**Overhead saw arm for a 1.5 kg combat robot**

**Who and why**
- A combat team has a beetleweight (1.5 kg) robot that pins opponents with forks but cannot hurt them.
- It needs a powered arm that swings a circular saw over the top and down into the opponent's lid.

**What it must do**
- The forks hold the opponent's near edge 40 mm ahead of the arm's mounting. Cut through a 4 mm lid, 60 mm above the mounting face and at least 15 mm in from that edge.
- Saw rim speed: 50 m/s or more.
- Swing half a turn, front to back, within 1 s.
- Lift the robot's own 1.5 kg at the saw's axle, and hold it, to right the robot.
- Keep the saw off the floor at both ends of the swing.
- Survive three-minute fights: blows, swarf, and a stalled arm drive.

**Limits**
- Mass: 750 g, half the robot.
- Length 270 mm with the arm forward; width 160 mm; height 110 mm with the arm down at either end.

**Fits to**
- Flat chassis floor, drilled to suit: M4 bolts from below into the chassis' own 7 mm barrel nuts.
- Saw supply: four-cell battery, 16.8 V, 1 kW peak, XT60, behind the robot's switch and removable link.
- Arm supply: 12 V regulator, 1.5 A lasting, 5 A peak, XT30.
- Two receiver channels, JR plugs. Loss of signal must stop saw and arm.

**Service**
- Change blade or belt between fights in 20 minutes with hand tools.

**Making and cost**
- Two arms a year, at most €500 each for parts and shop time.
- The maker is a small printing and machining workshop. There is no money for product-specific tooling, and its printers run rigid plastics only.

**Design reasoning**

**What the arm has to carry**

The lift sets the arm drive. The robot weighs 14.7 N. With the saw about 120 mm from the pivot that is 1.8 N m, and the arm's own weight adds about 0.2, so I need 2.0 N m that lasts. The 12 V supply and the price point to a hobby servo. A 53 kg cm one stalls at 5.2 N m, and I count a third of that, 1.7, as lasting. Put straight on the pivot it falls short. Through 11:16 gearing at 90% it gives 2.3 N m lasting, 6.8 stalled, and 229 deg/s.

For strength I ignore the losses: 5.2 × 16/11 gives about 7.5 N m, or 62 N at the blade axle.

**Getting 1 kW to the end of a swinging arm**

A motor at the saw is the simplest layout. But the motor is 36 mm long, more than the 26 mm I want between the arm's side plates. It would also add about 100 g at the tip and take three power leads across the pivot. So it stays in the chassis.

One belt from there to the blade fails too. Between arm forward and arm back, the distance from motor to blade changes from 167 to 85 mm. I use two belts and a double pulley that spins on the pivot axis itself, so neither belt changes length as the arm swings.

The outrunner turns 1,000 rpm/V × 16.8 V = 16,800 rpm. Thirteen teeth to sixteen, then 24 to 24, gives 13,650 rpm. An 85 mm blade then runs at 61 m/s, inside its 17,000 rpm rating. A four-cell pack is nominally 14.8 V, where twelve teeth would give only 49 m/s; thirteen give 54. At 60 A the motor gives 0.57 N m and the blade 0.64, a pull of 0.64 / 0.0191 = 34 N in the arm belt.

The arm is 121 mm between axes. The two straight runs and wraps need 362 mm of belt. A stock 375 belt leaves 13 mm, which an idler takes up by pressing the upper run down between the beams. That is the pulling run, so its three 685 bearings are loaded whenever the saw cuts. The first belt, a stock 180, is 1 mm longer than its two pulleys need, and its tensioner takes that up on the slack run.

**Plates, hooks and brackets**

Two 10 mm plates hold the blade axle at both ends. At stall, if the near plate took everything, its weakest section at the pivot boss sees 62 N × 109 mm = 6.8 N m on 10 × 19.7 mm, about 10 MPa for a solid section. Solid PETG yields near 45 MPa; what part filling, notches and blows leave of it has to be worked out. Milled aluminium would weigh twice as much and cost machine hours, so plates and brackets are printed PETG. They lie flat, so the layers run along the beam; bores are reamed afterwards.

Each plate ends in a hook that reaches just below the blade's rim. With the hooks down at the level of the feet, the blade is still 2.5 mm up. At the back, a lug on the motor bracket catches the far plate with the rim 12 mm up. The stalled servo puts 7.5 / 0.035 = 210 N on that lug.

The pivot is a bought shoulder screw, 8 h6 × 80, pressed into the servo bracket. The blade axle is the same type, 45 long, pressed into the near plate. Motor bracket and far plate slide over the shoulders with 0.1 mm of play; pressed on, both would have to be drawn off at every blade change. Each locknut tightens over a washer against the shoulder, so it cannot squeeze the bearings, and the washer keeps bracket or plate on. Gear and plates swing slowly and turn on the pivot in plain greased bores.

**A gear that gives way**

A blow on the arm goes straight to the servo's steel gears unless something yields first. A slipping clutch would cost width and parts. Instead the pinion is TPU: its teeth carry the stalled servo, and should fold and skip at about one and a half times that. Herringbone teeth 11 mm wide share the load without end thrust. This shop cannot print TPU, so I split the pinion into two hobbed halves. Four screws hold them to the servo's horn, tightened on steel sleeves so that the soft plastic is not crushed.

The arm gear is solid printed PLA, stiff against the soft pinion. Three dogs on the near plate carry its torque, 7.5 / (3 × 0.009) = 280 N each; three screws only hold it on.

Once the pinion has skipped, the servo's angle no longer tells the arm's. So I fix its potentiometer and run it as a gearmotor between the two end stops.

**Pulleys and bearings**

Pulleys are printed solid in ABS, which tolerates more heat than PLA. Their upper flanges are coned to print without support. Each large pulley runs on two needle bearings end to end on the hardened shoulder, between needle thrust bearings with 0.1 mm of float each. At the blade the needles sit in a turned aluminium clamp ring. Its spigot centres blade and pulley, and carries heat into the blade. The motor pulley sits on a turned aluminium hub. Collars and tensioner post are plain turned parts.

**Wiring**

Plugs, 60 A fuse and 70 A controller are tied to a printed tray between the brackets, with a wall between the controller and the first belt. The phase leads run behind the wall and round the motor bracket. Each has a 3.5 mm bullet plug, and the three sockets share one sleeve, tied to the wall's end; soldered through, the motor could not come off without the controller. The servo's lead passes a notch under its bracket. No wire crosses the pivot.

**Putting it together**

The servo goes on its bracket, then the horn and pinion. The near plate, with gear and blade axle, rolls into mesh and the pivot bolt is pressed through. Both large pulleys go on together, already in the arm belt. The far plate and tray follow. The motor bracket comes last, with its pulley's open end sliding into the first belt, and its leads are plugged in and tied. Service reverses this, once the robot's link is out and, after it, the two lock pins: plugs apart, motor bracket off, far plate off, then blade and belts can be reached.

**Check against the brief**

- Lid cut: reach and depth met; cutting speed to be tested. With the arm 21° above level the hooks touch a 60 mm lid when the blade is 5.9 mm deep (needed: 4), 24 mm in from the edge (needed: 15).
- Rim speed: met unloaded, 61 m/s at 16.8 V and 54 at 14.8 V. Below 13.8 V it drops under 50, and the speed in the cut is to be tested; if it falls short, a 14-tooth motor pulley adds 4, with the motor moved about 1.2 mm nearer the pivot to suit the same belt.
- Half turn: met, about 0.8 s of the 1 allowed, with nothing on the saw.
- Lift and hold: to be tested. The drive should give 2.3 N m against 2.0, but the lasting third of stall is an assumption and would draw about 1.7 A from a supply that lasts at 1.5, and there is no brake. At 1.5 A it gives 2.04, too close to call: slower gearing or a brake has to be worked out.
- Saw off the floor: met, 2.5 mm in front and 12 mm behind.
- Three-minute fights: to be tested. The pinion's skipping load is an estimate, the needle bearings have no seals against swarf and need shields, and how long the servo stands a stall is not known. Stalled, it draws 5 A, over the lasting 1.5, so it needs a cut-off. The idler's 39,000 rpm and the belt's bend round its 11 mm must be checked against the makers' limits.
- Mass: I estimate 600 g, and adding up the parts as drawn, with every print about 70% filled, gives 669 g, or about 686 with gear and pulleys solid. All are under 750, but solid prints would use up the margin; to be weighed.
- Size: met. Length 245 mm of 270 over blade and lead tie, width 141 of 160 over motor and servo, height 99 of 110 over the hooks with the arm back.
- Floor bolts, plugs and saw supply: met, with M4 into 7 mm barrel nuts, XT60, XT30 and JR, and 16.8 V × 60 A = 1 kW. The arm's supply is open, as under the lift. Signal loss relies on controller and servo stopping; to be tested before the blade is run.
- Blade change in 20 minutes: to be tested. Motor bracket and far plate slide off their shoulders and the phase leads unplug, so nothing has to be drawn off or unsoldered.
- Cost: not costed; parts and shop time must be priced against €500. Stock hobs are 20° and the pinion's teeth 25°, so a way to cut them without a special tool must be found. Printed structure, stock shoulder screws, stock belts and a hobby servo serve it.

Weak spots still open: the hooks that protect the blade also limit it, so on a lid only 33 mm high it cuts about 1.5 mm; I must ask the team if such lids matter. The arm belt's lower run hangs about 3 mm below the beams at mid-length, and the plates must be deepened to cover it. The far plate is driven only through the blade axle, so a blow on that side twists the arm; the plates need a second tie. Nothing but the servo's gearing holds the arm, and nothing senses its angle. Whether that will do in the arena is for the team to say; outside it the bare saw could drop or turn against a hand, so two 5 mm ball-lock pins on one red ribbon hold arm and blade. With the hooks on the floor, the shorter pin, 25 mm in the grip, goes through motor bracket and far plate. The longer, 50 mm, goes through both plates and stands between two of the blade's teeth. The pins are supplied loose with the arm, and only their holes are in the model yet; they are pulled last before a fight and put back first after it.

design.py (build123d, millimetres) builds the pieces and their assembly, and ends with product, the parts list, where each made piece names the folder of its shop programs. Its other words: bodies: what moves as one, the first standing still; joins: how the copies of a body hold; joints: a tree, each at 0 in the pose drawn; stops: copies that meet at the end of a range; couples: gears, screws, belts and cables; cables: drawn only; order: each copy with the way it comes from, and how far; show: about six seconds of the product at work; stands: false if it is held, hung or bolted down; mounted: what a wall, door or bench holds; part_of: the larger machine; in_place: wound, tied or threaded where it sits; yearly: how many are made in a year; spec: the ratings, loads, sizes and flows of such a product; drives: what moves each axis; tools: tool points with their payload. Part 1 of 2:

FILE: design.py
"""Overhead saw arm of a 1.5 kg combat robot. A servo swings the arm; a motor in the chassis drives the blade by two belts."""
import math

from build123d import *


# ---- Axes. x runs from the blade to the pivot, y across the robot from the near plate's outer face.
PIVOT_Z = 53
ARM_LENGTH = 121
ARM_DROOP = 0.8
ARM_RANGE = [-3, 180]  # from the hooks on the floor to laid back on its stop

# ---- The stack along the pivot bolt
PLATE_T = 10  # side plates and brackets
PLATE_GAP = 26
SHIM_D, SHIM_T = 14, 0.5  # DIN 988
FLOAT = 0.1  # end float at each shim and thrust bearing
SHIM_ROOM = SHIM_T + FLOAT
GEAR_W, GEAR_HUB_H = 11, 2.4
GEAR_Y = -GEAR_HUB_H - GEAR_W  # the gear's outer face
SERVO_BRACKET_Y = GEAR_Y - SHIM_ROOM  # inner faces of the brackets and of the far plate
FAR_PLATE_Y = PLATE_T + PLATE_GAP
MOTOR_BRACKET_Y = FAR_PLATE_Y + PLATE_T + SHIM_ROOM
THRUST_D, THRUST_T, THRUST_WASHER_T = 16, 2.3, 0.8  # needle thrust bearing AX 8 16 on its washer CP 8 16
THRUST_ROOM = THRUST_WASHER_T + FLOAT + THRUST_T
PULLEY_GAP = 1  # from each side plate
PULLEY_Y, PULLEY_LENGTH = PLATE_T + PULLEY_GAP, PLATE_GAP - 2 * PULLEY_GAP
THRUST_RECESS_D, THRUST_RECESS = THRUST_D + 0.1, THRUST_ROOM - PULLEY_GAP
LEAD_IN, SEAT_EDGE, LAYER = 0.5, 0.3, 0.2  # printed heights come in whole layers
CLEARANCE = {3: 3.4, 4: 4.5, 5: 5.3}
M3_SINK_D, M4_SINK_D, M5_SINK_D = 6.2, 8, 10.2

# ---- Shoulder screws: heads as ISO 7380 M8, shoulders and threads as ISO 7379. Each nut is tightened against its shoulder, over a steel washer.
AXLE_D = 8
BLADE_AXLE_L, PIVOT_BOLT_L = 45, 80  # stock shoulders
AXLE_BORE = 8.1  # gear and plates turn on the pivot bolt, greased; motor bracket and far plate slide off over the shoulders
AXLE_SEAT = AXLE_D - 0.07  # the pivot bolt is pressed into the servo bracket, and the blade axle into the near plate
AXLE_THREAD, AXLE_THREAD_L, THREAD_RELIEF_D, THREAD_RELIEF_W = 6, 11, 4.4, 1.5
AXLE_WASHER, WASHER_SINK_D = (6.4, 12, 1.6), 12.6  # ISO 7089
PIVOT_BOLT_Y = SERVO_BRACKET_Y - PLATE_T
PIVOT_WASHER_Y = PIVOT_BOLT_Y + PIVOT_BOLT_L

# ---- Side plates, from the pivot, with the arm level
HEAD_R = 22
NEAR_BOSS_R, FAR_BOSS_R = 13, 15
HEAD_SHOULDER = 29.5  # degrees round the head at which the beam's top begins
HEAD_CHIN = 194  # and at which the hook's front begins
HOOK_FRONT, HOOK_TIP, HOOK_HEEL = (-144, -25), (-158.7, -40.5), (-135.5, -44.2)
HOOK_TIP_R = 0.6
HOOK_BACK, HOOK_ROOT = (-117.5, -36.3), (-105, -24)
THROAT, BEAM_START = (-89.5, -17), (-81.5, -18.6)
NEAR_WAIST, NEAR_TOP_END = (-46, 4.6), 153  # the near plate's top: one arc, ending so many degrees round the boss
FAR_WAIST, FAR_TOP_END = (-63.5, 4.2), 143  # the far plate's top: a vee
SHOULDER_BLEND, CHIN_BLEND, VEE_BLEND = 2, 10, 8
SPARE_HOLE_D, SPARE_HOLE_AT = 5, (-71.5, 0)
# For two loose 5 mm lock pins: one between the blade's teeth, and one (radius and angle from the pivot) into the motor bracket with the hooks on the floor
LOCK_HOLE_D, BLADE_LOCK_AT, ARM_LOCK = 5.3, (-80.7, -10), (23, 206)

# ---- Brackets
BRACKET_FRONT, BRACKET_REAR = -48.5, 21.5
BRACKET_H, BRACKET_NOSE_H, BRACKET_TOP_FRONT, BRACKET_TOP_R = 62.5, 25.5, -4, 4
BARREL_D, BARREL_Z, BARREL_INSET = 7, 9, 7.5  # for the chassis' M4 barrel nuts
FOOT_BOLT_DEPTH = 15
MOTOR_LOBE_R, MOTOR_LOBE_FILLET, MOTOR_SHAFT_HOLE = 21, 6, 10
MOTOR_VENT_D, MOTOR_VENT_R = 6, 12  # in line with the vents in the motor's base
STOP_FRONT, STOP_BOTTOM = 28, 38  # the lug on which the far plate lands, with the blade's rim 12 over the floor
LEAD_NOTCH_X, LEAD_NOTCH = -3, (5, 2.4)  # under the servo bracket, for the servo's lead

# ---- Herringbone gears
MODULE, PRESSURE_ANGLE, HELIX = 3, 25, 20  # in the normal section
GEAR_TEETH, PINION_TEETH = 16, 11
SHIFT = {GEAR_TEETH: -0.5, PINION_TEETH: -0.35}
BACKLASH = 0.05  # off each tooth
GEAR_CENTRES = 40.7  # it leaves 0.5 of backlash
GEAR_TIP_CHAMFER = 0.6
GEAR_PHASE = 130  # a tooth on the gear's faces
GEAR_SCREW_R, GEAR_SCREWS, GEAR_SCREW_SINK = 9, 3, 2.6
GEAR_SCREW_D, GEAR_SCREW_L, GEAR_PILOT_D = 4, 20, 3.4  # they form their own threads in the near plate
DOG, DOG_PRESS, DOG_PLAY = (6, 8, 4), 0.1, 0.4  # radial, wide, high: on the near plate between the screws, tight in the gear, they carry the torque

# ---- Servo, from its output axis and its front face
SERVO_BEARING = 234  # degrees round the pivot
SERVO_L, SERVO_H, SERVO_NOSE, SERVO_CORNER_R = 43, 32, 12, 2
SERVO_SHELLS = {"front": 7.5, "deck": 5, "body": 14, "cover": 6}
SERVO_SINK, POCKET_PLAY = 3.6, 0.2  # its pocket in the bracket
SERVO_SQUARE, SERVO_SQUARE_X = 21.5, 2.25  # four M3
SERVO_CASE_SCREWS = [(-8.5, -11), (-8.5, 11), (23.5, -14), (23.5, 14)]
SERVO_REAR_HOLES = [(1.5, -13.7), (1.5, 13.7), (28.7, -13.7), (28.7, 13.7)]
SERVO_DEPTH = sum(SERVO_SHELLS.values())
SERVO_TAPPED, SERVO_SCREW_L, SERVO_SCREW_SINK = 4.2, 8, 2
CASE_SCREW_L, CASE_SCREW_SINK, CASE_TAPPED = 25, 2.2, 2.8  # four M2
SOCKET_X, SOCKET_Z, SOCKET_W, SOCKET_T, SOCKET_DEPTH = 9, 28.7, 8, 3.8, 7  # one in the top; one in the bottom
SOCKET_PINS, SOCKET_PLUG_L, SOCKET_KEY, PLUG_GRIP = (-2, 0, 2), 4.5, 0.8, 0.04
CASE_SCREW_Z = SERVO_DEPTH - CASE_SCREW_SINK
SPLINE_D, SPLINE_TEETH, SPLINE_L = 5.9, 25, 4  # 25T servo spline
HORN_D, HORN_T, HORN_HUB_D, HORN_HUB_H, HORN_PILOT_D, HORN_PILOT_H = 18, 3, 9, 3.5, 6, 1
HORN_SCREW_R, HORN_GAP = 6.5, 0.5
SERVO_Y = PIVOT_BOLT_Y + SERVO_SINK
HORN_FACE_Y = SERVO_Y + HORN_GAP + HORN_HUB_H + HORN_T
PINION_SLEEVE, PINION_HOLE_D = (3.2, 4.5, GEAR_W), 4.4  # the screws are tightened on steel sleeves in the soft pinion
PINION_SCREW_L = GEAR_W + HORN_T

# ---- HTD 5M belts and pulleys
PITCH, PITCH_LINE, BELT_BACK = 5, 0.57, 1.17  # the cord lies 0.57 over the pulley and 1.17 under the belt's back
BELT_TOOTH_R, GROOVE_R, TOOTH_SINK = 1.49, 1.65, 0.57
ARM_PULLEY_TEETH, DRIVEN_TEETH, MOTOR_TEETH = 24, 16, 13
ARM_BELT_TEETH, ARM_BELT_W = 75, 9
MOTOR_BELT_TEETH, MOTOR_BELT_W = 36, 8
FLANGE_R, MIDDLE_FLANGE_R, DRIVEN_FLANGE_R, MOTOR_FLANGE_R = 21, 20.2, 13.5, 11.3
FLANGE_T, FLANGE_RIM, FLANGE_SLOPE = 1.8, 0.6, 0.75  # upper flanges are coned, so that they print unsupported
BELT_PLAY = 0.8
ARM_TRACK, MOTOR_TRACK = ARM_BELT_W + BELT_PLAY, MOTOR_BELT_W + BELT_PLAY
NEEDLE_D, NEEDLE_BORE, NEEDLE_LENGTHS = 12, 8.03, (8, 10)  # an HK0808 and an HK0810, end to end against a shoulder
NEEDLE_SINK = 0.2  # the cups lie clear of the thrust bearing
NEEDLE_SEAT_L = NEEDLE_SINK + sum(NEEDLE_LENGTHS)
PULLEY_SEAT_D, RING_SEAT_D = NEEDLE_D - 0.07, NEEDLE_D - 0.03  # in plastic, and R6 in aluminium
PULLEY_BORE = 9

# ---- Blade and its clamp
BLADE_D, BLADE_TEETH, BLADE_BORE, BLADE_T, KERF = 85, 20, 15, 1, 1.6
BLADE_Y, BLADE_PHASE = 26, 14.5
BLADE_SCREW_R, BLADE_SCREWS, BLADE_SCREW_L = 24.5 / 2, 4, 20
RING_D, RING_T, RING_SINK = 34, 7.5, 3.2
SPIGOT_D = BLADE_BORE - 0.02  # the ring's spigot centres blade and pulley
SPIGOT_L = BLADE_Y + BLADE_T - PLATE_T - THRUST_ROOM
RING_THRUST_SEAT = FAR_PLATE_Y - THRUST_ROOM - BLADE_Y - BLADE_T
BLADE_NUT_DEPTH, NUT_PLAY = 5.2, 0.3

# ---- Idlers: 685 ball bearings on M5 screws
ROLLER_BORE, ROLLER_D, ROLLER_W = 5, 11, 5
COLLAR_D, COLLAR_T, COLLAR_NOSE_D, COLLAR_NOSE, COLLAR_BORE, COLLAR_EDGE = 12, 1, 6.8, 0.5, 5.1, 0.2
IDLER_AT, IDLER_ROLLERS = (-66.5, -1.8), 3
SLOT_TRAVEL = 4  # under the screws' heads
TENSIONER_AT, TENSIONER_ROLLERS, TENSIONER_SINK = (15, 25.4), 2, 1.8

# ---- Saw motor
MOTOR_AT = (42.5, MOTOR_LOBE_R)
MOTOR_D, MOTOR_L, MOTOR_BASE_L, MOTOR_SINK = 35, 36, 9, 5
MOTOR_SHAFT_D, MOTOR_SHAFT_L, MOTOR_FLAT = 5, 25, 0.5
MOTOR_HOLES = [(-9.5, 0), (9.5, 0), (0, -12.5), (0, 12.5)]  # M3 at 19 and 25
HUB_D, HUB_L, SLEEVE_D, SLEEVE_PRESS, HUB_EDGE = 14, 7, 8, 0.07, 0.3  # the pulley sits on the hub's knurled sleeve, and its skirt round the collar
MOTOR_FACE_W = 10  # the pulley's teeth, open at one end so that they slide into the belt
SET_SCREW_L, SET_SCREWS = 8, {0: MOTOR_SHAFT_D / 2 - MOTOR_FLAT, 180: MOTOR_SHAFT_D / 2}  # angle: where the tip bears
SKIRT_HOLE_D = 3.1  # the set screws stand in these holes as cross pins
MOTOR_Y = MOTOR_BRACKET_Y + PLATE_T - MOTOR_SINK

# ---- The electrics, tied down on a tray in the middle chamber
TRAY_T, WALL_T, TIE_SLOT = 3, 2.4, (3, 1.2)
TENON_X, TENON = 5, (5, 4)  # under the servo bracket's foot
UPSTAND, TRAY_SCREWS = (28, 10, 12), [(4, 7), (24, 7)]  # against the motor bracket
TRAY_SCREW_D, TRAY_SCREW_L, TRAY_PILOT_D = 3.5, 19, 2.8
TRAY_NECK_X, GUARD_REAR, POST_W = 20, 72, 9
PLUG_SIZE, SUPPLY_PLUG_SIZE, RECEIVER_PLUG_SIZE = (16, 16, 8), (14, 10, 5.2), (14, 8, 2.6)  # XT60, XT30, JR
FUSE_SIZE, HOLDER_SIZE, FUSE_SINK, CONTROLLER_SIZE = (16, 10, 7), (18, 12, 9), 10, (38, 20, 9)
PLUG_AT, FUSE_AT, CONTROLLER_AT, CONTROLLER_TURN = (-5, 9), (29, -11.5), (35.5, 3), 35
PLUG_TIE_X, FUSE_TIE_Y, CONTROLLER_TIES, MOTOR_TIE_Y = 5, -27, (10, 28), 42
POLE_Y, SUPPLY_POLE_Y, FUSE_POLE_Y, SIGNAL_PAD_Y, LEAD_Z = 3.6, 2.5, 3, 7.2, 4
POWER_LEAD_D, PHASE_LEAD_D, SIGNAL_LEAD_D = 4.5, 3.5, 1.3  # silicone wire of 12, 14 and 22 AWG
PHASE_PITCH, SIGNAL_PITCH, PHASE_BUNDLE = 5.3, 1.5, 15.8
PHASE_PLUG_SIZE, PHASE_PLUG_Y = (18, PHASE_BUNDLE, 5.2), 30.5  # three bullet plugs, their sockets in one sleeve on the end of the tray's wall
TIE_W, TIE_T, TIE_HEAD = 2.5, 1, (4, 4.5, 3.3)
GUARD_H, PLUGS_H = CONTROLLER_SIZE[1], PLUG_SIZE[1] + RECEIVER_PLUG_SIZE[2]
PLUGS_NEAR = PLUG_AT[1] - PLUG_SIZE[2]  # the XT60 and the XT30 stand either side of a post, and both receiver plugs lie on top
PLUGS_FAR = PLUGS_NEAR + 2 * RECEIVER_PLUG_SIZE[1]

# ---- Standard parts
BUTTON = {3: (5.7, 1.65, 2, 1.04), 4: (7.6, 2.2, 2.5, 1.3), 5: (9.5, 2.75, 3, 1.56), 8: (14, 4.4, 5, 2.6)}  # head, height, key, its depth
CAP = {2: (3.8, 1.5), 3: (5.5, 2.5)}  # head, key
LOCKNUT = {3: (5.5, 2.4, 4), 5: (8, 4.7, 6.2), 6: (10, 5.2, 7)}  # flats, hexagon's height, whole height

UP = (Align.CENTER, Align.CENTER, Align.MIN)
DOWN = (Align.CENTER, Align.CENTER, Align.MAX)
CORNER = (Align.MIN, Align.MIN, Align.MIN)


def polar(r, angle, centre=(0, 0)):
    return centre[0] + r * math.cos(math.radians(angle)), centre[1] + r * math.sin(math.radians(angle))


def pitch_radius(teeth):
    return teeth * PITCH / (2 * math.pi)


def gear_radius(teeth, modules=None):
    """The reference circle, or the circle that lies so many modules outside the shifted one."""
    return MODULE * (teeth / 2 / math.cos(math.radians(HELIX)) + (0 if modules is None else SHIFT[teeth] + modules))


def cone_height(flange_r, teeth):
    return LAYER * round((flange_r - pitch_radius(teeth) + PITCH_LINE) * FLANGE_SLOPE / LAYER)


SERVO_AT = polar(GEAR_CENTRES, SERVO_BEARING, (0, PIVOT_Z))
SERVO_HOLES = [(SERVO_SQUARE_X + i * SERVO_SQUARE / 2, k * SERVO_SQUARE / 2) for i in (-1, 1) for k in (-1, 1)]
GEAR_HOLES = [polar(GEAR_SCREW_R, 90 + 360 / GEAR_SCREWS * k) for k in range(GEAR_SCREWS)]
DOG_PHASE = 90 - 180 / GEAR_SCREWS
HORN_HOLES = [polar(HORN_SCREW_R, 90 * k) for k in range(4)]
BLADE_HOLES = [polar(BLADE_SCREW_R, 360 / BLADE_SCREWS * k) for k in range(BLADE_SCREWS)]
ARM_BELT_Y = PULLEY_Y + FLANGE_T + ARM_TRACK / 2
DRIVEN_START = FLANGE_T + ARM_TRACK + cone_height(MIDDLE_FLANGE_R, ARM_PULLEY_TEETH) + FLANGE_RIM
MOTOR_BELT_Y = PULLEY_Y + DRIVEN_START + MOTOR_TRACK / 2
MOTOR_PULLEY_Y = MOTOR_BELT_Y + MOTOR_TRACK / 2 - MOTOR_FACE_W
SLEEVE_L = MOTOR_FACE_W + cone_height(MOTOR_FLANGE_R, MOTOR_TEETH) + FLANGE_RIM
POST_L = round(MOTOR_BRACKET_Y - MOTOR_BELT_Y - TENSIONER_ROLLERS * ROLLER_W / 2, 1)

# Each belt's wheels, anticlockwise: centre, and radius at the cord (negative for a roller on its back)
ROLLER_PITCH_R = ROLLER_D / 2 + BELT_BACK
ARM_WHEELS = [((-ARM_LENGTH, 0), pitch_radius(ARM_PULLEY_TEETH)), ((0, 0), pitch_radius(ARM_PULLEY_TEETH)), (IDLER_AT, -ROLLER_PITCH_R)]
MOTOR_WHEELS = [((0, PIVOT_Z), pitch_radius(DRIVEN_TEETH)), (TENSIONER_AT, -ROLLER_PITCH_R), (MOTOR_AT, pitch_radius(MOTOR_TEETH))]


def belt_legs(wheels):
    """For each wheel: the belt's heading as it arrives, its turn there, and the lengths of the wrap and of the run that follows."""
    runs = []
    for (a, ra), (b, rb) in zip(wheels, wheels[1:] + wheels[:1]):
        slant = math.asin((rb - ra) / math.dist(a, b))
        runs.append((math.degrees(math.atan2(b[1] - a[1], b[0] - a[0]) - slant), math.dist(a, b) * math.cos(slant)))
    legs = []
    for k, (_, r) in enumerate(wheels):
        arrives, (leaves, run) = runs[k - 1][0], runs[k]
        turn = (leaves - arrives) % 360 if r > 0 else -((arrives - leaves) % 360)
        legs.append((arrives, turn, math.radians(turn) * r, run))
    return legs


def belt_length(wheels):
    return sum(wrap + run for _, _, wrap, run in belt_legs(wheels))


def belt_point(wheels, along, out):
    """The point so far along the cord from the first wheel, and so far out toward the belt's back."""
    along %= belt_length(wheels)
    for (centre, r), (arrives, turn, wrap, run) in zip(wheels, belt_legs(wheels)):
        if along <= wrap:
            return polar(r + out, arrives - 90 + turn * along / wrap, centre)
        if along <= wrap + run + 1e-9:
            return polar(along - wrap, arrives + turn, polar(r + out, arrives + turn - 90, centre))
        along -= wrap + run


def first_tooth(wheels, groove):
    """How far along the cord the first tooth lies, when the first wheel has a groove at that angle."""
    return math.radians(groove - belt_legs(wheels)[0][0] + 90) * wheels[0][1] % PITCH


def meshing_groove(wheels, teeth, groove, k):
    """The angle at which wheel k then has a groove."""
    legs = belt_legs(wheels)
    before = sum(wrap + run for _, _, wrap, run in legs[:k])
    return legs[k][0] - 90 + math.degrees((first_tooth(wheels, groove) - before) % (belt_length(wheels) / teeth) / wheels[k][1])


PIVOT_PULLEY_PHASE = meshing_groove(ARM_WHEELS, ARM_BELT_TEETH, BLADE_PHASE, 1) + ARM_DROOP
MOTOR_PHASE = meshing_groove(MOTOR_WHEELS, MOTOR_BELT_TEETH, PIVOT_PULLEY_PHASE, 2)
PINION_PHASE = SERVO_BEARING - 180 + 180 / PINION_TEETH + (SERVO_BEARING - GEAR_PHASE - ARM_DROOP) * GEAR_TEETH / PINION_TEETH


# ================================================================ Shared features
def turned(*points):
    """A solid of revolution about z through (radius, z) points."""
    with BuildPart(mode=Mode.PRIVATE) as solid:
        with BuildSketch(Plane.XZ):
            Polygon(*points, align=None)
        revolve(axis=Axis.Z)
    return solid.part


def bore(d, z0, z1, lead_in=LEAD_IN):
    """A hole with a lead-in at both mouths."""
    r = d / 2
    return turned((0, z0), (r + lead_in, z0), (r, z0 + lead_in), (r, z1 - lead_in), (r + lead_in, z1), (0, z1))


def washer_seat(depth):
    """A shoulder screw's bore through a plate, with a counterbore at z = 0 down to the shoulder's end."""
    r = AXLE_BORE / 2
    return turned((0, 0), (WASHER_SINK_D / 2, 0), (WASHER_SINK_D / 2, depth), (r, depth), (r, PLATE_T - LEAD_IN), (r + LEAD_IN, PLATE_T), (0, PLATE_T))


def nut_pocket(d, depth):
    with BuildPart(mode=Mode.PRIVATE) as pocket:
        with BuildSketch():
            RegularPolygon((LOCKNUT[d][0] + NUT_PLAY) / 2, 6, major_radius=False)
        extrude(amount=depth)
    return pocket.part


def plate_outline(boss_r, top_end, waist, arched):
    """A side plate: round head, hook, beam and pivot boss."""
    axle = (-ARM_LENGTH, 0)
    shoulder, chin, top = polar(HEAD_R, HEAD_SHOULDER, axle), polar(HEAD_R, HEAD_CHIN, axle), polar(boss_r, top_end)
    under = polar(boss_r, math.degrees(math.atan2(BEAM_START[1], BEAM_START[0]) + math.acos(boss_r / math.hypot(*BEAM_START))))
    with BuildSketch(mode=Mode.PRIVATE) as outline:
        with BuildLine():
            ThreePointArc(shoulder, polar(HEAD_R, 90, axle), chin)
            ThreePointArc(chin, HOOK_FRONT, HOOK_TIP)
            Line(HOOK_TIP, HOOK_HEEL)
            back = ThreePointArc(HOOK_HEEL, HOOK_BACK, HOOK_ROOT)
            TangentArc(HOOK_ROOT, THROAT, tangent=back % 1)
            Polyline(THROAT, BEAM_START, under)
            ThreePointArc(under, (boss_r, 0), top)
            ThreePointArc(top, waist, shoulder) if arched else Polyline(top, waist, shoulder)
        make_face()
        for corner, radius in [(HOOK_TIP, HOOK_TIP_R), (shoulder, SHOULDER_BLEND), (chin, CHIN_BLEND)] + ([] if arched else [(waist, VEE_BLEND)]):
            fillet(outline.vertices().sort_by_distance((*corner, 0))[0], radius)
    return outline.sketch


def bracket_outline():
    with BuildSketch(mode=Mode.PRIVATE) as outline:
        Polygon((BRACKET_FRONT, 0), (BRACKET_REAR, 0), (BRACKET_REAR, BRACKET_H), (BRACKET_TOP_FRONT, BRACKET_H), (BRACKET_FRONT, BRACKET_NOSE_H), align=None)
        fillet(outline.vertices().group_by(Axis.Y)[-1].sort_by(Axis.X)[0], BRACKET_TOP_R)
    return outline.sketch


def stop_outline(front, bottom):
    """Up to the far plate's top edge, as this lies with the arm laid back."""
    laid_back = lambda x, z: polar(math.hypot(x, z), math.degrees(math.atan2(z, x)) + ARM_DROOP - ARM_RANGE[1], (0, PIVOT_Z))
    (x0, z0), (x1, z1) = laid_back(*polar(FAR_BOSS_R, FAR_TOP_END)), laid_back(*FAR_WAIST)
    with BuildSketch(mode=Mode.PRIVATE) as outline:
        Polygon((front, bottom), (MOTOR_AT[0], bottom), *[(x, z0 + (z1 - z0) * (x - x0) / (x1 - x0)) for x in (MOTOR_AT[0], front)], align=None)
    return outline.sketch


def foot_holes():
    """Two cross holes for barrel nuts, and the M4 bolt holes that reach them from the chassis floor."""
    with BuildPart(mode=Mode.PRIVATE) as holes:
        for x in (BRACKET_FRONT + BARREL_INSET, BRACKET_REAR - BARREL_INSET):
            with Locations((x, BARREL_Z)):
                Cylinder(BARREL_D / 2, PLATE_T, align=UP)
            with Locations(Location((x, 0, PLATE_T / 2), (-90, 0, 0))):
                Cylinder(CLEARANCE[4] / 2, FOOT_BOLT_DEPTH, align=UP)
    return holes.part


def servo_outline(play=0.0, inset=0.0):
    """The servo's case seen along its output: round about the output, with the nose cut flat."""
    with BuildSketch(mode=Mode.PRIVATE) as outline:
        Rectangle(SERVO_L - SERVO_NOSE + play, SERVO_H + 2 * (play - inset), align=(Align.MIN, Align.CENTER))
        fillet(outline.vertices().group_by(Axis.X)[-1], SERVO_CORNER_R + play)
        Circle(SERVO_H / 2 + play - inset)
        with Locations((-SERVO_NOSE - play, 0)):
            Rectangle(SERVO_H, SERVO_H, align=(Align.MAX, Align.CENTER), mode=Mode.SUBTRACT)
    return outline.sketch


def involute_outline(teeth):
    """Involute teeth with fully rounded roots, one of them on +x."""
    pitch_r, tip_r, root_r = gear_radius(teeth), gear_radius(teeth, 1), gear_radius(teeth, -1.25)
    slope = math.tan(math.radians(PRESSURE_ANGLE))
    base_r = pitch_r * math.cos(math.atan(slope / math.cos(math.radians(HELIX))))
    involute = lambda r: math.tan(math.acos(base_r / r)) - math.acos(base_r / r)
    half = lambda r: math.degrees((math.pi / 2 + 2 * SHIFT[teeth] * slope) / teeth - BACKLASH / (2 * pitch_r) + involute(pitch_r) - involute(r))
    radii = [base_r + (tip_r - base_r) * (k / 5) ** 1.5 for k in range(6)]
    step, foot = 360 / teeth, half(base_r)
    gap = math.radians(step / 2 - foot)
    round_r = root_r * math.cos(gap) / (1 - math.sin(gap))  # where the root's arc leaves the flank
    with BuildSketch(mode=Mode.PRIVATE) as outline:
        with BuildLine():
            for at in (step * k for k in range(teeth)):
                Line(polar(round_r, at - foot), polar(base_r, at - foot))
                Spline(*[polar(r, at - half(r)) for r in radii])
                ThreePointArc(polar(tip_r, at - half(tip_r)), polar(tip_r, at), polar(tip_r, at + half(tip_r)))
                Spline(*[polar(r, at + half(r)) for r in radii[::-1]])
                Line(polar(base_r, at + foot), polar(round_r, at + foot))
                ThreePointArc(polar(round_r, at + foot), polar(root_r, at + step / 2), polar(round_r, at + step - foot))
        make_face()
    return outline.face()


def helical_teeth(teeth, hand):
    """Half a herringbone, from its face at z = 0 to the apex, which leads (hand 1) or trails (hand -1)."""
    twist = math.degrees(GEAR_W / 2 * math.tan(math.radians(HELIX)) / gear_radius(teeth))
    return Solid.extrude_linear_with_rotation(involute_outline(teeth), (0, 0, 0), (0, 0, GEAR_W / 2), hand * twist)


def toothed_track(teeth, z0, width, flange_r, flange_top):
    """A 5M pulley's teeth, one groove on +x, with the coned flange above them."""
    tip_r = pitch_radius(teeth) - PITCH_LINE
    cone = cone_height(flange_r, teeth)
    with BuildPart(mode=Mode.PRIVATE) as track:
        with BuildSketch(Plane.XY.offset(z0)) as teeth_outline:
            Circle(tip_r)
            with PolarLocations(tip_r - TOOTH_SINK + GROOVE_R, teeth):
                SlotCenterToCenter(2 * GROOVE_R, 2 * GROOVE_R, mode=Mode.SUBTRACT)
            fillet([v for v in teeth_outline.vertices() if math.hypot(v.X, v.Y) > tip_r - 0.01], 0.3)
        extrude(amount=width)
        add(turned((0, z0 + width), (tip_r, z0 + width), (flange_r, z0 + width + cone), (flange_r, flange_top), (0, flange_top)))
    return track.part


def thrust_recess(face, floor):
    """It centres a thrust bearing, whose plate lies on its floor."""
    r, edge = THRUST_RECESS_D / 2, math.copysign(SEAT_EDGE, floor - face)
    return turned((0, face), (r + SEAT_EDGE, face), (r, face + edge), (r, floor), (0, floor))


def needle_seat(d, mouth, end):
    """One bore for both needle bearings, with a lead-in and a flat shoulder."""
    r, shoulder = d / 2, mouth + NEEDLE_SEAT_L
    return turned((0, mouth), (r + SEAT_EDGE, mouth), (r, mouth + SEAT_EDGE), (r, shoulder), (PULLEY_BORE / 2, shoulder), (PULLEY_BORE / 2, end), (0, end))


def button_head(d):
    """An ISO 7380 head on z = 0, with its hexagon socket."""
    across, height, key, depth = BUTTON[d]
    r, crown = across / 2, head_crown_d(d) / 2
    with BuildPart(mode=Mode.PRIVATE) as head:
        with BuildSketch(Plane.XZ):
            with BuildLine():
                Polyline((crown, height), (0, height), (0, 0), (r, 0), (r, head_rim(d)))
                RadiusArc((r, head_rim(d)), (crown, height), -head_dome_r(d))
            make_face()
        revolve(axis=Axis.Z)
        with BuildSketch(Plane.XY.offset(height)):
            RegularPolygon(key / 2, 6, major_radius=False)
        extrude(amount=-depth, mode=Mode.SUBTRACT)
    return head.part


def head_crown_d(d):
    return round(1.28 * BUTTON[d][2], 1)


def head_rim(d):
    return round(0.15 * BUTTON[d][1], 1)


def head_dome_r(d):
    return round(0.55 * BUTTON[d][0], 1)


def spline_outline():
    with BuildSketch(mode=Mode.PRIVATE) as outline:
        Polygon(*[polar(SPLINE_D / 2 - 0.25 * (k % 2), 180 / SPLINE_TEETH * k) for k in range(2 * SPLINE_TEETH)], align=None)
    return outline.sketch


# ================================================================ Printed pieces
def make_servo_bracket():
    """z = 0 is the inner face."""
    with BuildPart() as bracket:
        extrude(bracket_outline(), PLATE_T)
        add(foot_holes(), mode=Mode.SUBTRACT)
        with Locations((0, PIVOT_Z)):
            add(bore(AXLE_SEAT, 0, PLATE_T), mode=Mode.SUBTRACT)
        with BuildSketch(Plane.XY.offset(PLATE_T)):
            with Locations(SERVO_AT):
                add(servo_outline(POCKET_PLAY))
        extrude(amount=-SERVO_SINK, mode=Mode.SUBTRACT)
        with Locations(SERVO_AT):
            Cylinder(HORN_D / 2 + HORN_GAP, PLATE_T, align=UP, mode=Mode.SUBTRACT)
            with Locations(*SERVO_HOLES):
                Cylinder(CLEARANCE[3] / 2, PLATE_T, align=UP, mode=Mode.SUBTRACT)
                Cylinder(M3_SINK_D / 2, SERVO_SCREW_SINK, align=UP, mode=Mode.SUBTRACT)
        with Locations((LEAD_NOTCH_X, 0)):
            Box(*LEAD_NOTCH, PLATE_T, align=(Align.CENTER, Align.MIN, Align.MIN), mode=Mode.SUBTRACT)
        with Locations((TENON_X - POCKET_PLAY, 0)):  # for the tray's tenon
            Box(TENON[0] + 2 * POCKET_PLAY, TRAY_T + POCKET_PLAY, TENON[1] + POCKET_PLAY, align=CORNER, mode=Mode.SUBTRACT)
    return bracket.part


def make_motor_bracket():
    """z = 0 is the outer face. The lobe behind the pivot carries the saw motor, the tensioner and the arm's stop"""
    with BuildPart() as bracket:
        with BuildSketch() as outline:
            add(bracket_outline())
            add(stop_outline(0, 0))
            with Locations(MOTOR_AT):
                Circle(MOTOR_LOBE_R)
            fillet(outline.vertices().sort_by_distance((BRACKET_REAR, 2 * MOTOR_LOBE_R, 0))[0], MOTOR_LOBE_FILLET)
        extrude(amount=PLATE_T)
        extrude(stop_outline(STOP_FRONT, STOP_BOTTOM), 2 * PLATE_T + SHIM_ROOM)
        add(foot_holes(), mode=Mode.SUBTRACT)
        with Locations((0, PIVOT_Z)):
            add(washer_seat(MOTOR_BRACKET_Y + PLATE_T - PIVOT_WASHER_Y), mode=Mode.SUBTRACT)
        with Locations(*TRAY_SCREWS):
            Cylinder(TRAY_SCREW_D / 2 + POCKET_PLAY, PLATE_T, align=UP, mode=Mode.SUBTRACT)
        with Locations(polar(ARM_LOCK[0], ARM_LOCK[1] + ARM_DROOP - ARM_RANGE[0], (0, PIVOT_Z))):
            Cylinder(LOCK_HOLE_D / 2, PLATE_T, align=UP, mode=Mode.SUBTRACT)
        with Locations(MOTOR_AT):
            Cylinder(MOTOR_D / 2 + POCKET_PLAY, MOTOR_SINK, align=UP, mode=Mode.SUBTRACT)
            Cylinder(MOTOR_SHAFT_HOLE / 2, PLATE_T, align=UP, mode=Mode.SUBTRACT)
            with Locations(*MOTOR_HOLES):
                Cylinder(CLEARANCE[3] / 2, PLATE_T, align=UP, mode=Mode.SUBTRACT)
            with PolarLocations(MOTOR_VENT_R, 4, start_angle=45):
                Cylinder(MOTOR_VENT_D / 2, PLATE_T, align=UP, mode=Mode.SUBTRACT)
        for width, depth in ((CLEARANCE[5], PLATE_T), (M5_SINK_D, TENSIONER_SINK)):
            with BuildSketch():
                with Locations(TENSIONER_AT):
                    SlotCenterToCenter(SLOT_TRAVEL, width, rotation=math.degrees(math.atan2(MOTOR_AT[0], PIVOT_Z - MOTOR_AT[1])))
            extrude(amount=depth, mode=Mode.SUBTRACT)
    return bracket.part


def make_near_plate():
    """z = 0 is the inner face."""
    with BuildPart() as plate:
        extrude(plate_outline(NEAR_BOSS_R, NEAR_TOP_END, NEAR_WAIST, arched=True), PLATE_T)
        add(bore(AXLE_BORE, 0, PLATE_T), mode=Mode.SUBTRACT)
        with Locations((-ARM_LENGTH, 0)):
            add(bore(AXLE_SEAT, 0, PLATE_T), mode=Mode.SUBTRACT)
        with Locations(*GEAR_HOLES):
            Hole(GEAR_PILOT_D / 2)
        with Locations(BLADE_LOCK_AT):
            Hole(LOCK_HOLE_D / 2)
        with Locations((0, 0, PLATE_T)):  # the dogs stand on the boss, so that the beam's root keeps its whole section
            with PolarLocations(GEAR_SCREW_R, GEAR_SCREWS, start_angle=DOG_PHASE):
                Box(DOG[0], DOG[1] + DOG_PRESS, DOG[2], align=UP)
        chamfer(plate.edges().group_by(Axis.Z)[-1], LEAD_IN)
        with BuildSketch():
            with Locations(IDLER_AT):
                SlotCenterToCenter(SLOT_TRAVEL, CLEARANCE[5], rotation=90)
        extrude(amount=PLATE_T, mode=Mode.SUBTRACT)
    return plate.part


def make_far_plate():
    """z = 0 is the outer face."""
    with BuildPart() as plate:
        extrude(plate_outline(FAR_BOSS_R, FAR_TOP_END, FAR_WAIST, arched=False), PLATE_T)
        add(bore(AXLE_BORE, 0, PLATE_T), mode=Mode.SUBTRACT)
        with Locations((-ARM_LENGTH, 0)):
            add(washer_seat(FAR_PLATE_Y + PLATE_T - BLADE_AXLE_L), mode=Mode.SUBTRACT)
        with Locations(SPARE_HOLE_AT):
            Cylinder(SPARE_HOLE_D / 2, PLATE_T, align=UP, mode=Mode.SUBTRACT)
        with Locations(BLADE_LOCK_AT, polar(*ARM_LOCK)):
            Cylinder(LOCK_HOLE_D / 2, PLATE_T, align=UP, mode=Mode.SUBTRACT)
    return plate.part


def make_arm_gear():
    """z = 0 is the teeth's inner face; the hub under it bears on the near plate."""
    tip_r = gear_radius(GEAR_TEETH, 1)
    with BuildPart() as gear:
        add(helical_teeth(GEAR_TEETH, -1), rotation=(0, 0, GEAR_PHASE))
        add(turned((tip_r - GEAR_TIP_CHAMFER - 1, -1), (tip_r + 1, -1), (tip_r + 1, GEAR_TIP_CHAMFER + 1)), mode=Mode.SUBTRACT)
        mirror(about=Plane.XY.offset(GEAR_W / 2))
        Cylinder(NEAR_BOSS_R, GEAR_HUB_H, align=DOWN)
        with BuildSketch(Plane.XY.offset(-GEAR_HUB_H)):  # pockets for the near plate's dogs, open at the hub's rim
            with PolarLocations(GEAR_SCREW_R - DOG[0] / 2 - DOG_PLAY, GEAR_SCREWS, start_angle=DOG_PHASE):
                Rectangle(NEAR_BOSS_R - GEAR_SCREW_R + DOG[0] / 2 + 2 * DOG_PLAY, DOG[1], align=(Align.MIN, Align.CENTER))
        extrude(amount=DOG[2] + DOG_PLAY, mode=Mode.SUBTRACT)
        add(bore(AXLE_BORE, -GEAR_HUB_H, GEAR_W), mode=Mode.SUBTRACT)
        with Locations(Plane.XY.offset(GEAR_W)):
            with Locations(*GEAR_HOLES):
                CounterBoreHole(CLEARANCE[GEAR_SCREW_D] / 2, M4_SINK_D / 2, GEAR_SCREW_SINK)
    return gear.part


def make_blade_pulley():
    """z = 0 is the near flange's face. It sits on the clamp ring's spigot, and the blade bears on its far flange."""
    seat = BLADE_Y - PULLEY_Y
    with BuildPart() as pulley:
        Cylinder(FLANGE_R, FLANGE_T, align=UP)
        add(toothed_track(ARM_PULLEY_TEETH, FLANGE_T, ARM_TRACK, FLANGE_R, seat))
        add(thrust_recess(0, THRUST_RECESS), mode=Mode.SUBTRACT)
        add(bore(BLADE_BORE, THRUST_RECESS, seat, (THRUST_RECESS_D - BLADE_BORE) / 2), mode=Mode.SUBTRACT)
        with PolarLocations(BLADE_SCREW_R, BLADE_SCREWS):
            Cylinder(CLEARANCE[3] / 2, seat, align=UP, mode=Mode.SUBTRACT)
            add(nut_pocket(3, BLADE_NUT_DEPTH), rotation=(0, 0, 30), mode=Mode.SUBTRACT)
    return pulley.part


def make_pivot_pulley():
    """Both stages in one piece: 24 teeth for the arm belt, 16 for the motor belt."""
    with BuildPart() as pulley:
        Cylinder(FLANGE_R, FLANGE_T, align=UP)
        add(toothed_track(ARM_PULLEY_TEETH, FLANGE_T, ARM_TRACK, MIDDLE_FLANGE_R, DRIVEN_START))
        add(toothed_track(DRIVEN_TEETH, DRIVEN_START, MOTOR_TRACK, DRIVEN_FLANGE_R, PULLEY_LENGTH))
        add(thrust_recess(0, THRUST_RECESS), mode=Mode.SUBTRACT)
        add(thrust_recess(PULLEY_LENGTH, PULLEY_LENGTH - THRUST_RECESS), mode=Mode.SUBTRACT)
        add(needle_seat(PULLEY_SEAT_D, THRUST_RECESS, PULLEY_LENGTH), mode=Mode.SUBTRACT)
    return pulley.part


def make_motor_pulley():
    """z = 0 is the teeth's open end; the pivot pulley's flanges guide the belt. The set screws pin its skirt to the hub"""
    tip_r, top = pitch_radius(MOTOR_TEETH) - PITCH_LINE, SLEEVE_L + HUB_L
    with BuildPart() as pulley:
        add(toothed_track(MOTOR_TEETH, 0, MOTOR_FACE_W, MOTOR_FLANGE_R, top))
        add(turned((tip_r - LEAD_IN, 0), (tip_r + LEAD_IN, 0), (tip_r + LEAD_IN, 2 * LEAD_IN)), mode=Mode.SUBTRACT)
        add(bore(SLEEVE_D - SLEEVE_PRESS, 0, SLEEVE_L), mode=Mode.SUBTRACT)
        with Locations((0, 0, SLEEVE_L)):
            Cylinder((HUB_D + POCKET_PLAY) / 2, HUB_L, align=UP, mode=Mode.SUBTRACT)
        with Locations(*[set_screw_place(angle, 0) for angle in SET_SCREWS]):
            Cylinder(SKIRT_HOLE_D / 2, MOTOR_FLANGE_R + 1, align=UP, mode=Mode.SUBTRACT)
    return pulley.part


def beside_controller(along, out):
    """A point so far along the controller's back, and so far out toward its heat spreader."""
    return polar(out, CONTROLLER_TURN - 90, polar(along, CONTROLLER_TURN, CONTROLLER_AT))


def make_electrics_tray():
    """z = 0 lies on the chassis floor. It spaces the brackets, and its wall keeps the controller and the phase leads from the belt"""
    at_x = lambda x, out: beside_controller((x - beside_controller(0, out)[0]) / math.cos(math.radians(CONTROLLER_TURN)), out)
    fuse_front, fuse_rear, fuse_end = FUSE_AT[0] - HOLDER_SIZE[1] / 2, FUSE_AT[0] + HOLDER_SIZE[1] / 2, FUSE_AT[1] - HOLDER_SIZE[0] - 1
    edge, upstand_y, slot_z, post_far = CONTROLLER_SIZE[2], MOTOR_BRACKET_Y - UPSTAND[1], TRAY_T - TIE_SLOT[1], PLUGS_FAR - SUPPLY_PLUG_SIZE[2]
    with BuildPart() as tray:
        with BuildSketch():
            Polygon((TENON_X, SERVO_BRACKET_Y), (fuse_front, SERVO_BRACKET_Y), (fuse_front, fuse_end), (fuse_rear, fuse_end), at_x(fuse_rear, edge), at_x(GUARD_REAR, edge),
                    (GUARD_REAR, MOTOR_BRACKET_Y), (0, MOTOR_BRACKET_Y), (0, upstand_y), (TRAY_NECK_X, upstand_y), (TRAY_NECK_X, PLUGS_FAR), (0, PLUGS_FAR),
                    (0, PLUGS_NEAR - 2), (TENON_X, PLUGS_NEAR - 2), align=None)
            with Locations((TENON_X, SERVO_BRACKET_Y)):
                Rectangle(*TENON, align=(Align.MIN, Align.MAX))
        extrude(amount=TRAY_T)
        chamfer(tray.edges().filter_by(Axis.Z).filter_by(lambda e: abs(e.center().Y - SERVO_BRACKET_Y + TENON[1]) < 0.01), LEAD_IN)
        with BuildSketch(Plane.XY.offset(TRAY_T)) as guard:
            Polygon(beside_controller(0, 0), at_x(GUARD_REAR, 0), (GUARD_REAR, MOTOR_BRACKET_Y), (GUARD_REAR - WALL_T, MOTOR_BRACKET_Y), at_x(GUARD_REAR - WALL_T, -WALL_T),
                    beside_controller(0, -WALL_T), align=None)
            fillet(guard.vertices().sort_by_distance((*at_x(GUARD_REAR, 0), 0))[0], 2 * WALL_T)
        extrude(amount=GUARD_H)
        with BuildSketch(Plane.YZ.offset(PLUG_TIE_X)):
            Polygon((PLUG_AT[1], TRAY_T), (post_far, TRAY_T), (post_far, TRAY_T + SUPPLY_PLUG_SIZE[1]), (PLUGS_FAR, TRAY_T + SUPPLY_PLUG_SIZE[1] + SUPPLY_PLUG_SIZE[2]),
                    (PLUGS_FAR, TRAY_T + PLUG_SIZE[1]), (PLUG_AT[1], TRAY_T + PLUG_SIZE[1]), align=None)
        extrude(amount=POST_W / 2, both=True)
        with Locations((0, upstand_y)):
            Box(*UPSTAND, align=CORNER)
        with Locations(*[Location((x, upstand_y, z), (-90, 0, 0)) for x, z in TRAY_SCREWS]):
            Cylinder(TRAY_PILOT_D / 2, UPSTAND[1], align=UP, mode=Mode.SUBTRACT)
        # A way for each tie
        with Locations(*[Location((*beside_controller(along, (edge - WALL_T) / 2), slot_z), CONTROLLER_TURN) for along in CONTROLLER_TIES]):
            Box(TIE_SLOT[0], edge + WALL_T + 6, TIE_SLOT[1], align=UP, mode=Mode.SUBTRACT)
        with Locations((PLUG_TIE_X, (PLUGS_NEAR + PLUGS_FAR) / 2, slot_z)):
            Box(TIE_SLOT[0], PLUGS_FAR - PLUGS_NEAR + 2 * TIE_HEAD[0], TIE_SLOT[1], align=UP, mode=Mode.SUBTRACT)
        with Locations((FUSE_AT[0], FUSE_TIE_Y)):
            Box(HOLDER_SIZE[1], *TIE_SLOT, align=UP, mode=Mode.SUBTRACT)
        with Locations((GUARD_REAR, MOTOR_TIE_Y, TRAY_T + GUARD_H - PHASE_BUNDLE)):
            Box(2 * WALL_T, *TIE_SLOT, align=DOWN, mode=Mode.SUBTRACT)
    return tray.part


# ================================================================ Turned pieces
def pinion_half(hand):
    """z = 0 is the face, and the apex lies above it."""
    with BuildPart() as half:
        add(helical_teeth(PINION_TEETH, hand))
        Hole(HORN_PILOT_D / 2)
        Cone(HORN_PILOT_D / 2 + LEAD_IN, HORN_PILOT_D / 2, LEAD_IN, align=UP, mode=Mode.SUBTRACT)
        with Locations(*HORN_HOLES):
            Hole(PINION_HOLE_D / 2)
    return half.part


def make_pinion():
    """The half that sits on the horn's pilot."""
    return pinion_half(-1)


def make_pinion_inner_half():
    return pinion_half(1)


def make_clamp_ring():
    """z = 0 bears on the blade. Its spigot runs through blade and pulley and holds the needle bearings, whose heat goes into the blade"""
    with BuildPart() as ring:
        Cylinder(RING_D / 2, RING_T, align=UP)
        chamfer(ring.edges().filter_by(GeomType.CIRCLE), LEAD_IN)
        Cylinder(SPIGOT_D / 2, SPIGOT_L, align=DOWN)
        chamfer(ring.edges().sort_by(Axis.Z)[0], SEAT_EDGE)
        add(needle_seat(RING_SEAT_D, -SPIGOT_L, RING_T), mode=Mode.SUBTRACT)
        add(thrust_recess(RING_T, RING_THRUST_SEAT), mode=Mode.SUBTRACT)
        with Locations(Plane.XY.offset(RING_T)):
            with Locations(*BLADE_HOLES):
                CounterBoreHole(CLEARANCE[3] / 2, M3_SINK_D / 2, RING_SINK)
    return ring.part


def make_motor_hub():
    """z = 0 is the knurled sleeve's end. Two set screws in the collar hold it, one on the shaft's flat"""
    with BuildPart() as hub:
        with Locations((0, 0, SLEEVE_L)):
            Cylinder(HUB_D / 2, HUB_L, align=UP)
        chamfer(hub.edges().filter_by(GeomType.CIRCLE), HUB_EDGE)
        Cylinder(SLEEVE_D / 2, SLEEVE_L, align=UP)
        chamfer(hub.edges().sort_by(Axis.Z)[0], LEAD_IN)
        Hole(MOTOR_SHAFT_D / 2)
        with Locations(*[set_screw_place(angle, 0) for angle in SET_SCREWS]):
            Cylinder(1.5, HUB_D / 2, align=UP, mode=Mode.SUBTRACT)
    return hub.part


def set_screw_place(angle, r):
    """In the hub's collar, with z pointing outward."""
    return Rot(0, 0, angle) * Location((r, 0, SLEEVE_L + HUB_L / 2), (0, 90, 0))


def roller_spacer(length):
    """Its nose bears on a 685's inner ring only."""
    with BuildPart() as spacer:
        Cylinder(COLLAR_D / 2, length - COLLAR_NOSE, align=UP)
        chamfer(spacer.edges().filter_by(GeomType.CIRCLE), COLLAR_EDGE)
        Cylinder(COLLAR_NOSE_D / 2, length, align=UP)
        Hole(COLLAR_BORE / 2)
    return spacer.part


def make_roller_collar():
    return roller_spacer(COLLAR_T + COLLAR_NOSE)


def make_tensioner_post():
    return roller_spacer(POST_L)


# ================================================================ Bought units
def carbide_tip(hand):
    """15 degrees of hook and of clearance; the top is bevelled 10 degrees to one side."""
    r = BLADE_D / 2
    with BuildPart(mode=Mode.PRIVATE) as tip:
        for side in (0, 1):
            top = r - 0.3 * (side != hand)
            with BuildSketch(Plane.XY.offset((BLADE_T - KERF) / 2 + side * KERF)):
                Polygon((top, 0), (top - 0.5, 1.8), (r - 3.4, 2.6), (r - 4.1, 2), (r - 3.8, 1), align=None)
        loft(ruled=True)
    return tip.part


def make_blade():
    """Its tips are bevelled left and right in turn. The maker drills four drive holes through the clamp ring as a jig"""
    r, step = BLADE_D / 2, 360 / BLADE_TEETH
    spin = lambda x, y, angle: polar(math.hypot(x, y), math.degrees(math.atan2(y, x)) + angle)
    with BuildPart() as blade:
        with BuildSketch():
            with BuildLine():
                for at in (step * k for k in range(BLADE_TEETH)):
                    Polyline(spin(r - 5.1, -2.4, at), polar(r - 1.6, at - step / 2), spin(r - 0.7, 1.4, at - step), spin(r - 3.9, 1.6, at - step), spin(r - 3.9, 1.1, at - step))
                    ThreePointArc(spin(r - 3.9, 1.1, at), spin(r - 5.8, -0.3, at), spin(r - 5.1, -2.4, at))
            make_face()
        extrude(amount=BLADE_T)
        Hole(BLADE_BORE / 2)
        with Locations(*BLADE_HOLES):
            Hole(CLEARANCE[3] / 2)
        for hand in (0, 1):
            with PolarLocations(0, BLADE_TEETH // 2, start_angle=hand * step):
                add(carbide_tip(hand))
    return blade.part


def toothed_belt(wheels, teeth, width, groove):
    length, legs = belt_length(wheels), belt_legs(wheels)
    with BuildPart() as belt:
        with BuildSketch():
            for out, mode in ((BELT_BACK, Mode.ADD), (-PITCH_LINE, Mode.SUBTRACT)):
                with BuildLine():
                    along = 0
                    for _, _, wrap, run in legs:
                        ThreePointArc(*[belt_point(wheels, along + wrap * share, out) for share in (0, 0.5, 1)])
                        Line(belt_point(wheels, along + wrap, out), belt_point(wheels, along + wrap + run, out))
                        along += wrap + run
                make_face(mode=mode)
            with Locations(*[belt_point(wheels, first_tooth(wheels, groove) + length / teeth * k, -PITCH_LINE - TOOTH_SINK) for k in range(teeth)]):
                Circle(BELT_TOOTH_R)
        extrude(amount=width / 2, both=True)
    return belt.part


def make_arm_belt():
    return toothed_belt(ARM_WHEELS, ARM_BELT_TEETH, ARM_BELT_W, BLADE_PHASE)


def make_motor_belt():
    return toothed_belt(MOTOR_WHEELS, MOTOR_BELT_TEETH, MOTOR_BELT_W, PIVOT_PULLEY_PHASE)


def servo_shell(name, screw_hole=2.2):
    """One of the case's four shells. z = 0 is the servo's front face, and the case lies toward +z."""
    names = list(SERVO_SHELLS)
    start = sum(SERVO_SHELLS[n] for n in names[:names.index(name)])
    with BuildPart(mode=Mode.PRIVATE) as shell:
        with BuildSketch(Plane.XY.offset(start)):
            add(servo_outline())
            if screw_hole:
                with Locations(*SERVO_CASE_SCREWS):
                    Circle(screw_hole / 2, mode=Mode.SUBTRACT)
        extrude(amount=SERVO_SHELLS[name])
    return shell.part


def make_servo_front():
    with BuildPart() as front:
        add(servo_shell("front", screw_hole=0))
        chamfer(front.edges().group_by(Axis.Z)[-1], 0.5)
        Cylinder(5, 5, align=UP, mode=Mode.SUBTRACT)
        with Locations(*SERVO_HOLES):
            Cylinder(1.5, SERVO_TAPPED, align=UP, mode=Mode.SUBTRACT)
        with Locations(*[(x, y, SERVO_SHELLS["front"]) for x, y in SERVO_CASE_SCREWS]):
            Cylinder(1, CASE_TAPPED, align=DOWN, mode=Mode.SUBTRACT)
    return front.part


def make_servo_deck():
    return servo_shell("deck")


def make_servo_body():
    with BuildPart() as body:
        add(servo_shell("body"))
        chamfer(body.edges().group_by(Axis.Z)[-1], 0.2)
    return body.part

def make_servo_cover():
    """With a socket for the lead in top and bottom, and the boss for an idler horn behind the output."""
    back = SERVO_DEPTH
    with BuildPart() as cover:
        add(servo_shell("cover"))
        with BuildSketch(Plane.XY.offset(back - 2)):
            add(servo_outline())
        extrude(amount=2, mode=Mode.SUBTRACT)
        for inset in (0, 1):  # the back is bevelled along its top and bottom
            with BuildSketch(Plane.XY.offset(back - 2 + 2 * inset)):
                add(servo_outline(inset=1.5 * inset))
        loft(ruled=True)
        with Locations(*[(x, y, back) for x, y in SERVO_REAR_HOLES]):
            Cylinder(1.9, 3, align=DOWN)
            Cylinder(0.7, 3, align=DOWN, mode=Mode.SUBTRACT)
        with Locations(*[(x, y, back) for x, y in SERVO_CASE_SCREWS]):
            CounterBoreHole(1.1, 2.2, CASE_SCREW_SINK)
        with Locations((0, 0, back)):
            Cylinder(4, 0.8, align=DOWN, mode=Mode.SUBTRACT)
            Cylinder(2.8, 1.6)
            Cylinder(1.1, 8, mode=Mode.SUBTRACT)
        with Locations((11.5, 0, back)):
            Cone(0.6, 1.4, 0.6, align=DOWN, mode=Mode.SUBTRACT)
        for side in (-1, 1):
            with Locations(Location((SOCKET_X, side * (SERVO_H / 2 - SOCKET_DEPTH), SOCKET_Z), (-90 * side, 0, 0))):
                Box(SOCKET_W, SOCKET_T, SOCKET_DEPTH, align=UP, mode=Mode.SUBTRACT)
                with Locations(*[(x, 0) for x in SOCKET_PINS]):
                    Box(0.5, 0.5, SOCKET_PLUG_L - 1, align=UP)
                with Locations((0, SOCKET_T / 2)):
                    Box(SOCKET_KEY, SOCKET_KEY, SOCKET_PLUG_L, align=UP)
    return cover.part


def make_servo_plug():
    """z = 0 is its nose; a groove keys it."""
    with BuildPart() as plug:
        Box(SOCKET_W + PLUG_GRIP, SOCKET_T, SOCKET_PLUG_L, align=UP)
        chamfer(plug.edges().group_by(Axis.Z)[0], 0.3)
        with Locations(*[(x, 0) for x in SOCKET_PINS]):
            Box(0.5, 0.5, SOCKET_PLUG_L - 0.8, align=UP, mode=Mode.SUBTRACT)
        with Locations((0, SOCKET_T / 2)):
            Box(SOCKET_KEY + POCKET_PLAY, SOCKET_KEY + POCKET_PLAY, SOCKET_PLUG_L, align=UP, mode=Mode.SUBTRACT)
    return plug.part


def make_servo_output():
    with BuildPart() as output:
        Cylinder(4.97, 5, align=UP)
        extrude(spline_outline(), -SPLINE_L, dir=(0, 0, 1))
        with Locations((0, 0, -SPLINE_L)):
            Cylinder(1.5, 6, align=UP, mode=Mode.SUBTRACT)
    return output.part


def make_servo_horn():
    """z = 0 is the face for the pinion, and the hub points to +z."""
    with BuildPart() as horn:
        Cylinder(HORN_D / 2, HORN_T, align=UP)
        Cylinder(HORN_HUB_D / 2, HORN_T + HORN_HUB_H, align=UP)
        Cylinder(HORN_PILOT_D / 2, HORN_PILOT_H, align=DOWN)
        Hole(1.6)
        with Locations(*HORN_HOLES):
            Hole(1.5)
        with BuildSketch(Plane.XY.offset(HORN_T + HORN_HUB_H)):
            add(spline_outline())
        extrude(amount=HORN_GAP - SPLINE_L, mode=Mode.SUBTRACT)
    return horn.part


def make_motor_stator():
    """z = 0 is the mounting face: base, bearing tube, and the 28 x 14 stack with its twelve coils."""
    stack = MOTOR_BASE_L + 4
    with BuildPart() as stator:
        Cylinder(MOTOR_D / 2, MOTOR_BASE_L, align=UP)
        chamfer(stator.edges().filter_by(GeomType.CIRCLE), LEAD_IN)
        Cylinder(6.5, stack + 17, align=UP)
        with Locations((0, 0, stack + 7)):
            with PolarLocations(9.5, 12):
                Box(7, 2.6, 18)
            with PolarLocations(13.2, 12):
                Box(1, 5.4, 14)
        Hole(MOTOR_SHAFT_D / 2 + 0.02)
        with PolarLocations(MOTOR_VENT_R, 4, start_angle=45):
            Cylinder(MOTOR_VENT_D / 2, MOTOR_BASE_L, align=UP, mode=Mode.SUBTRACT)
        with Locations(*MOTOR_HOLES):
            Cylinder(1.5, 7, align=UP, mode=Mode.SUBTRACT)
    return stator.part


def make_motor_rotor():
    """The bell with its fourteen magnets and its vents, on the shaft."""
    r, skirt = MOTOR_D / 2, MOTOR_BASE_L + 0.5
    with BuildPart() as rotor:
        add(turned((r - 1.3, skirt), (r, skirt), (r, MOTOR_L - 3), (r - 3, MOTOR_L), (0, MOTOR_L), (0, -MOTOR_SHAFT_L),
                   (MOTOR_SHAFT_D / 2 - 0.4, -MOTOR_SHAFT_L), (MOTOR_SHAFT_D / 2, 0.4 - MOTOR_SHAFT_L), (MOTOR_SHAFT_D / 2, skirt + 20.6),
                   (4.5, skirt + 20.6), (4.5, MOTOR_L - 2.5), (r - 3.5, MOTOR_L - 2.5), (r - 1.3, MOTOR_L - 4.5)))
        with Locations((0, 0, MOTOR_BASE_L + 11)):
            with PolarLocations(r - 2.1, 14):
                Box(2, 5, 14)
        with Locations((0, 0, MOTOR_L)):
            with PolarLocations(9.5, 6):
                Cylinder(3.2, 6, mode=Mode.SUBTRACT)
        with Locations((MOTOR_SHAFT_D / 2 - MOTOR_FLAT, 0, -MOTOR_SHAFT_L)):
            Box(2, MOTOR_SHAFT_D, MOTOR_SHAFT_L - 4, align=(Align.MIN, Align.CENTER, Align.MIN), mode=Mode.SUBTRACT)
    return rotor.part


def block(size, radius):
    """A rounded case that lies on z = 0 and runs along +x."""
    with BuildPart(mode=Mode.PRIVATE) as case:
        Box(*size, align=(Align.MIN, Align.CENTER, Align.MIN))
        fillet(case.edges().filter_by(Axis.X), radius)
    return case.part


def make_saw_controller():
    """A shrink-wrapped board, with its heat spreader on top."""
    length, width, height = CONTROLLER_SIZE
    with BuildPart() as controller:
        add(block((length, width, height - 1.5), 2))
        with Locations((length / 2, 0, 0)):
            with GridLocations(0, 3, 1, 5):
                Box(length - 10, 1.6, height, align=UP)
    return controller.part


def make_fuse():
    return block(FUSE_SIZE, 1)


def make_phase_plug():
    return block(PHASE_PLUG_SIZE, 2)


def make_fuse_holder():
    """Both leads leave at x = 0; the fuse is pushed onto its two blades from the other end."""
    length, _, height = HOLDER_SIZE
    with BuildPart() as holder:
        add(block(HOLDER_SIZE, 1))
        with Locations((length - FUSE_SINK, 0, (height - FUSE_SIZE[2]) / 2)):
            add(block((FUSE_SINK, FUSE_SIZE[1] - PLUG_GRIP, FUSE_SIZE[2]), 1), mode=Mode.SUBTRACT)
    return holder.part


def xt_plug(size, pole_y, pin_d):
    """Male: the shroud's two cut corners key it."""
    length, width, height = size
    with BuildPart() as plug:
        for wall, depth, mode in ((0, length, Mode.ADD), (height / 10, length / 2, Mode.SUBTRACT)):
            with BuildSketch(Plane.YZ) as shroud:
                with Locations((0, height / 2)):
                    Rectangle(width - 2 * wall, height - 2 * wall)
                chamfer(shroud.vertices().group_by(Axis.X)[-1], height / 4)
            extrude(amount=depth, mode=mode)
        with Locations(*[Location((1, y, height / 2), (0, 90, 0)) for y in (-pole_y, pole_y)]):
            Cylinder(pin_d / 2, length / 2, align=UP)
    return plug.part


def make_battery_plug():
    return xt_plug(PLUG_SIZE, POLE_Y, 3.5)


def make_servo_supply_plug():
    return xt_plug(SUPPLY_PLUG_SIZE, SUPPLY_POLE_Y, 2)


def make_receiver_plug():
    """JR pattern: two bevelled edges key it."""
    with BuildPart() as plug:
        Box(*RECEIVER_PLUG_SIZE, align=(Align.MIN, Align.CENTER, Align.MIN))
        chamfer(plug.edges().filter_by(Axis.X).group_by(Axis.Z)[-1], 0.7)
        with Locations(*[(0, y, RECEIVER_PLUG_SIZE[2] / 2) for y in (-2.54, 0, 2.54)]):
            Box(10, 1, 1, mode=Mode.SUBTRACT)
    return plug.part


def cable_tie(length, height):
    """Drawn tight round a bundle that runs along z, with its head toward +x and its tail cut off."""
    with BuildPart() as tie:
        with BuildSketch():
            RectangleRounded(length + 2 * TIE_T, height + 2 * TIE_T, TIE_T)
            Rectangle(length, height, mode=Mode.SUBTRACT)
        extrude(amount=TIE_W / 2, both=True)
        with Locations((length / 2, 0)):
            Box(TIE_HEAD[0], TIE_HEAD[2], TIE_HEAD[1], align=(Align.MIN, Align.CENTER, Align.CENTER))
    return tie.part


def make_motor_lead_tie():
    return cable_tie(WALL_T + PHASE_PLUG_SIZE[2], PHASE_BUNDLE)
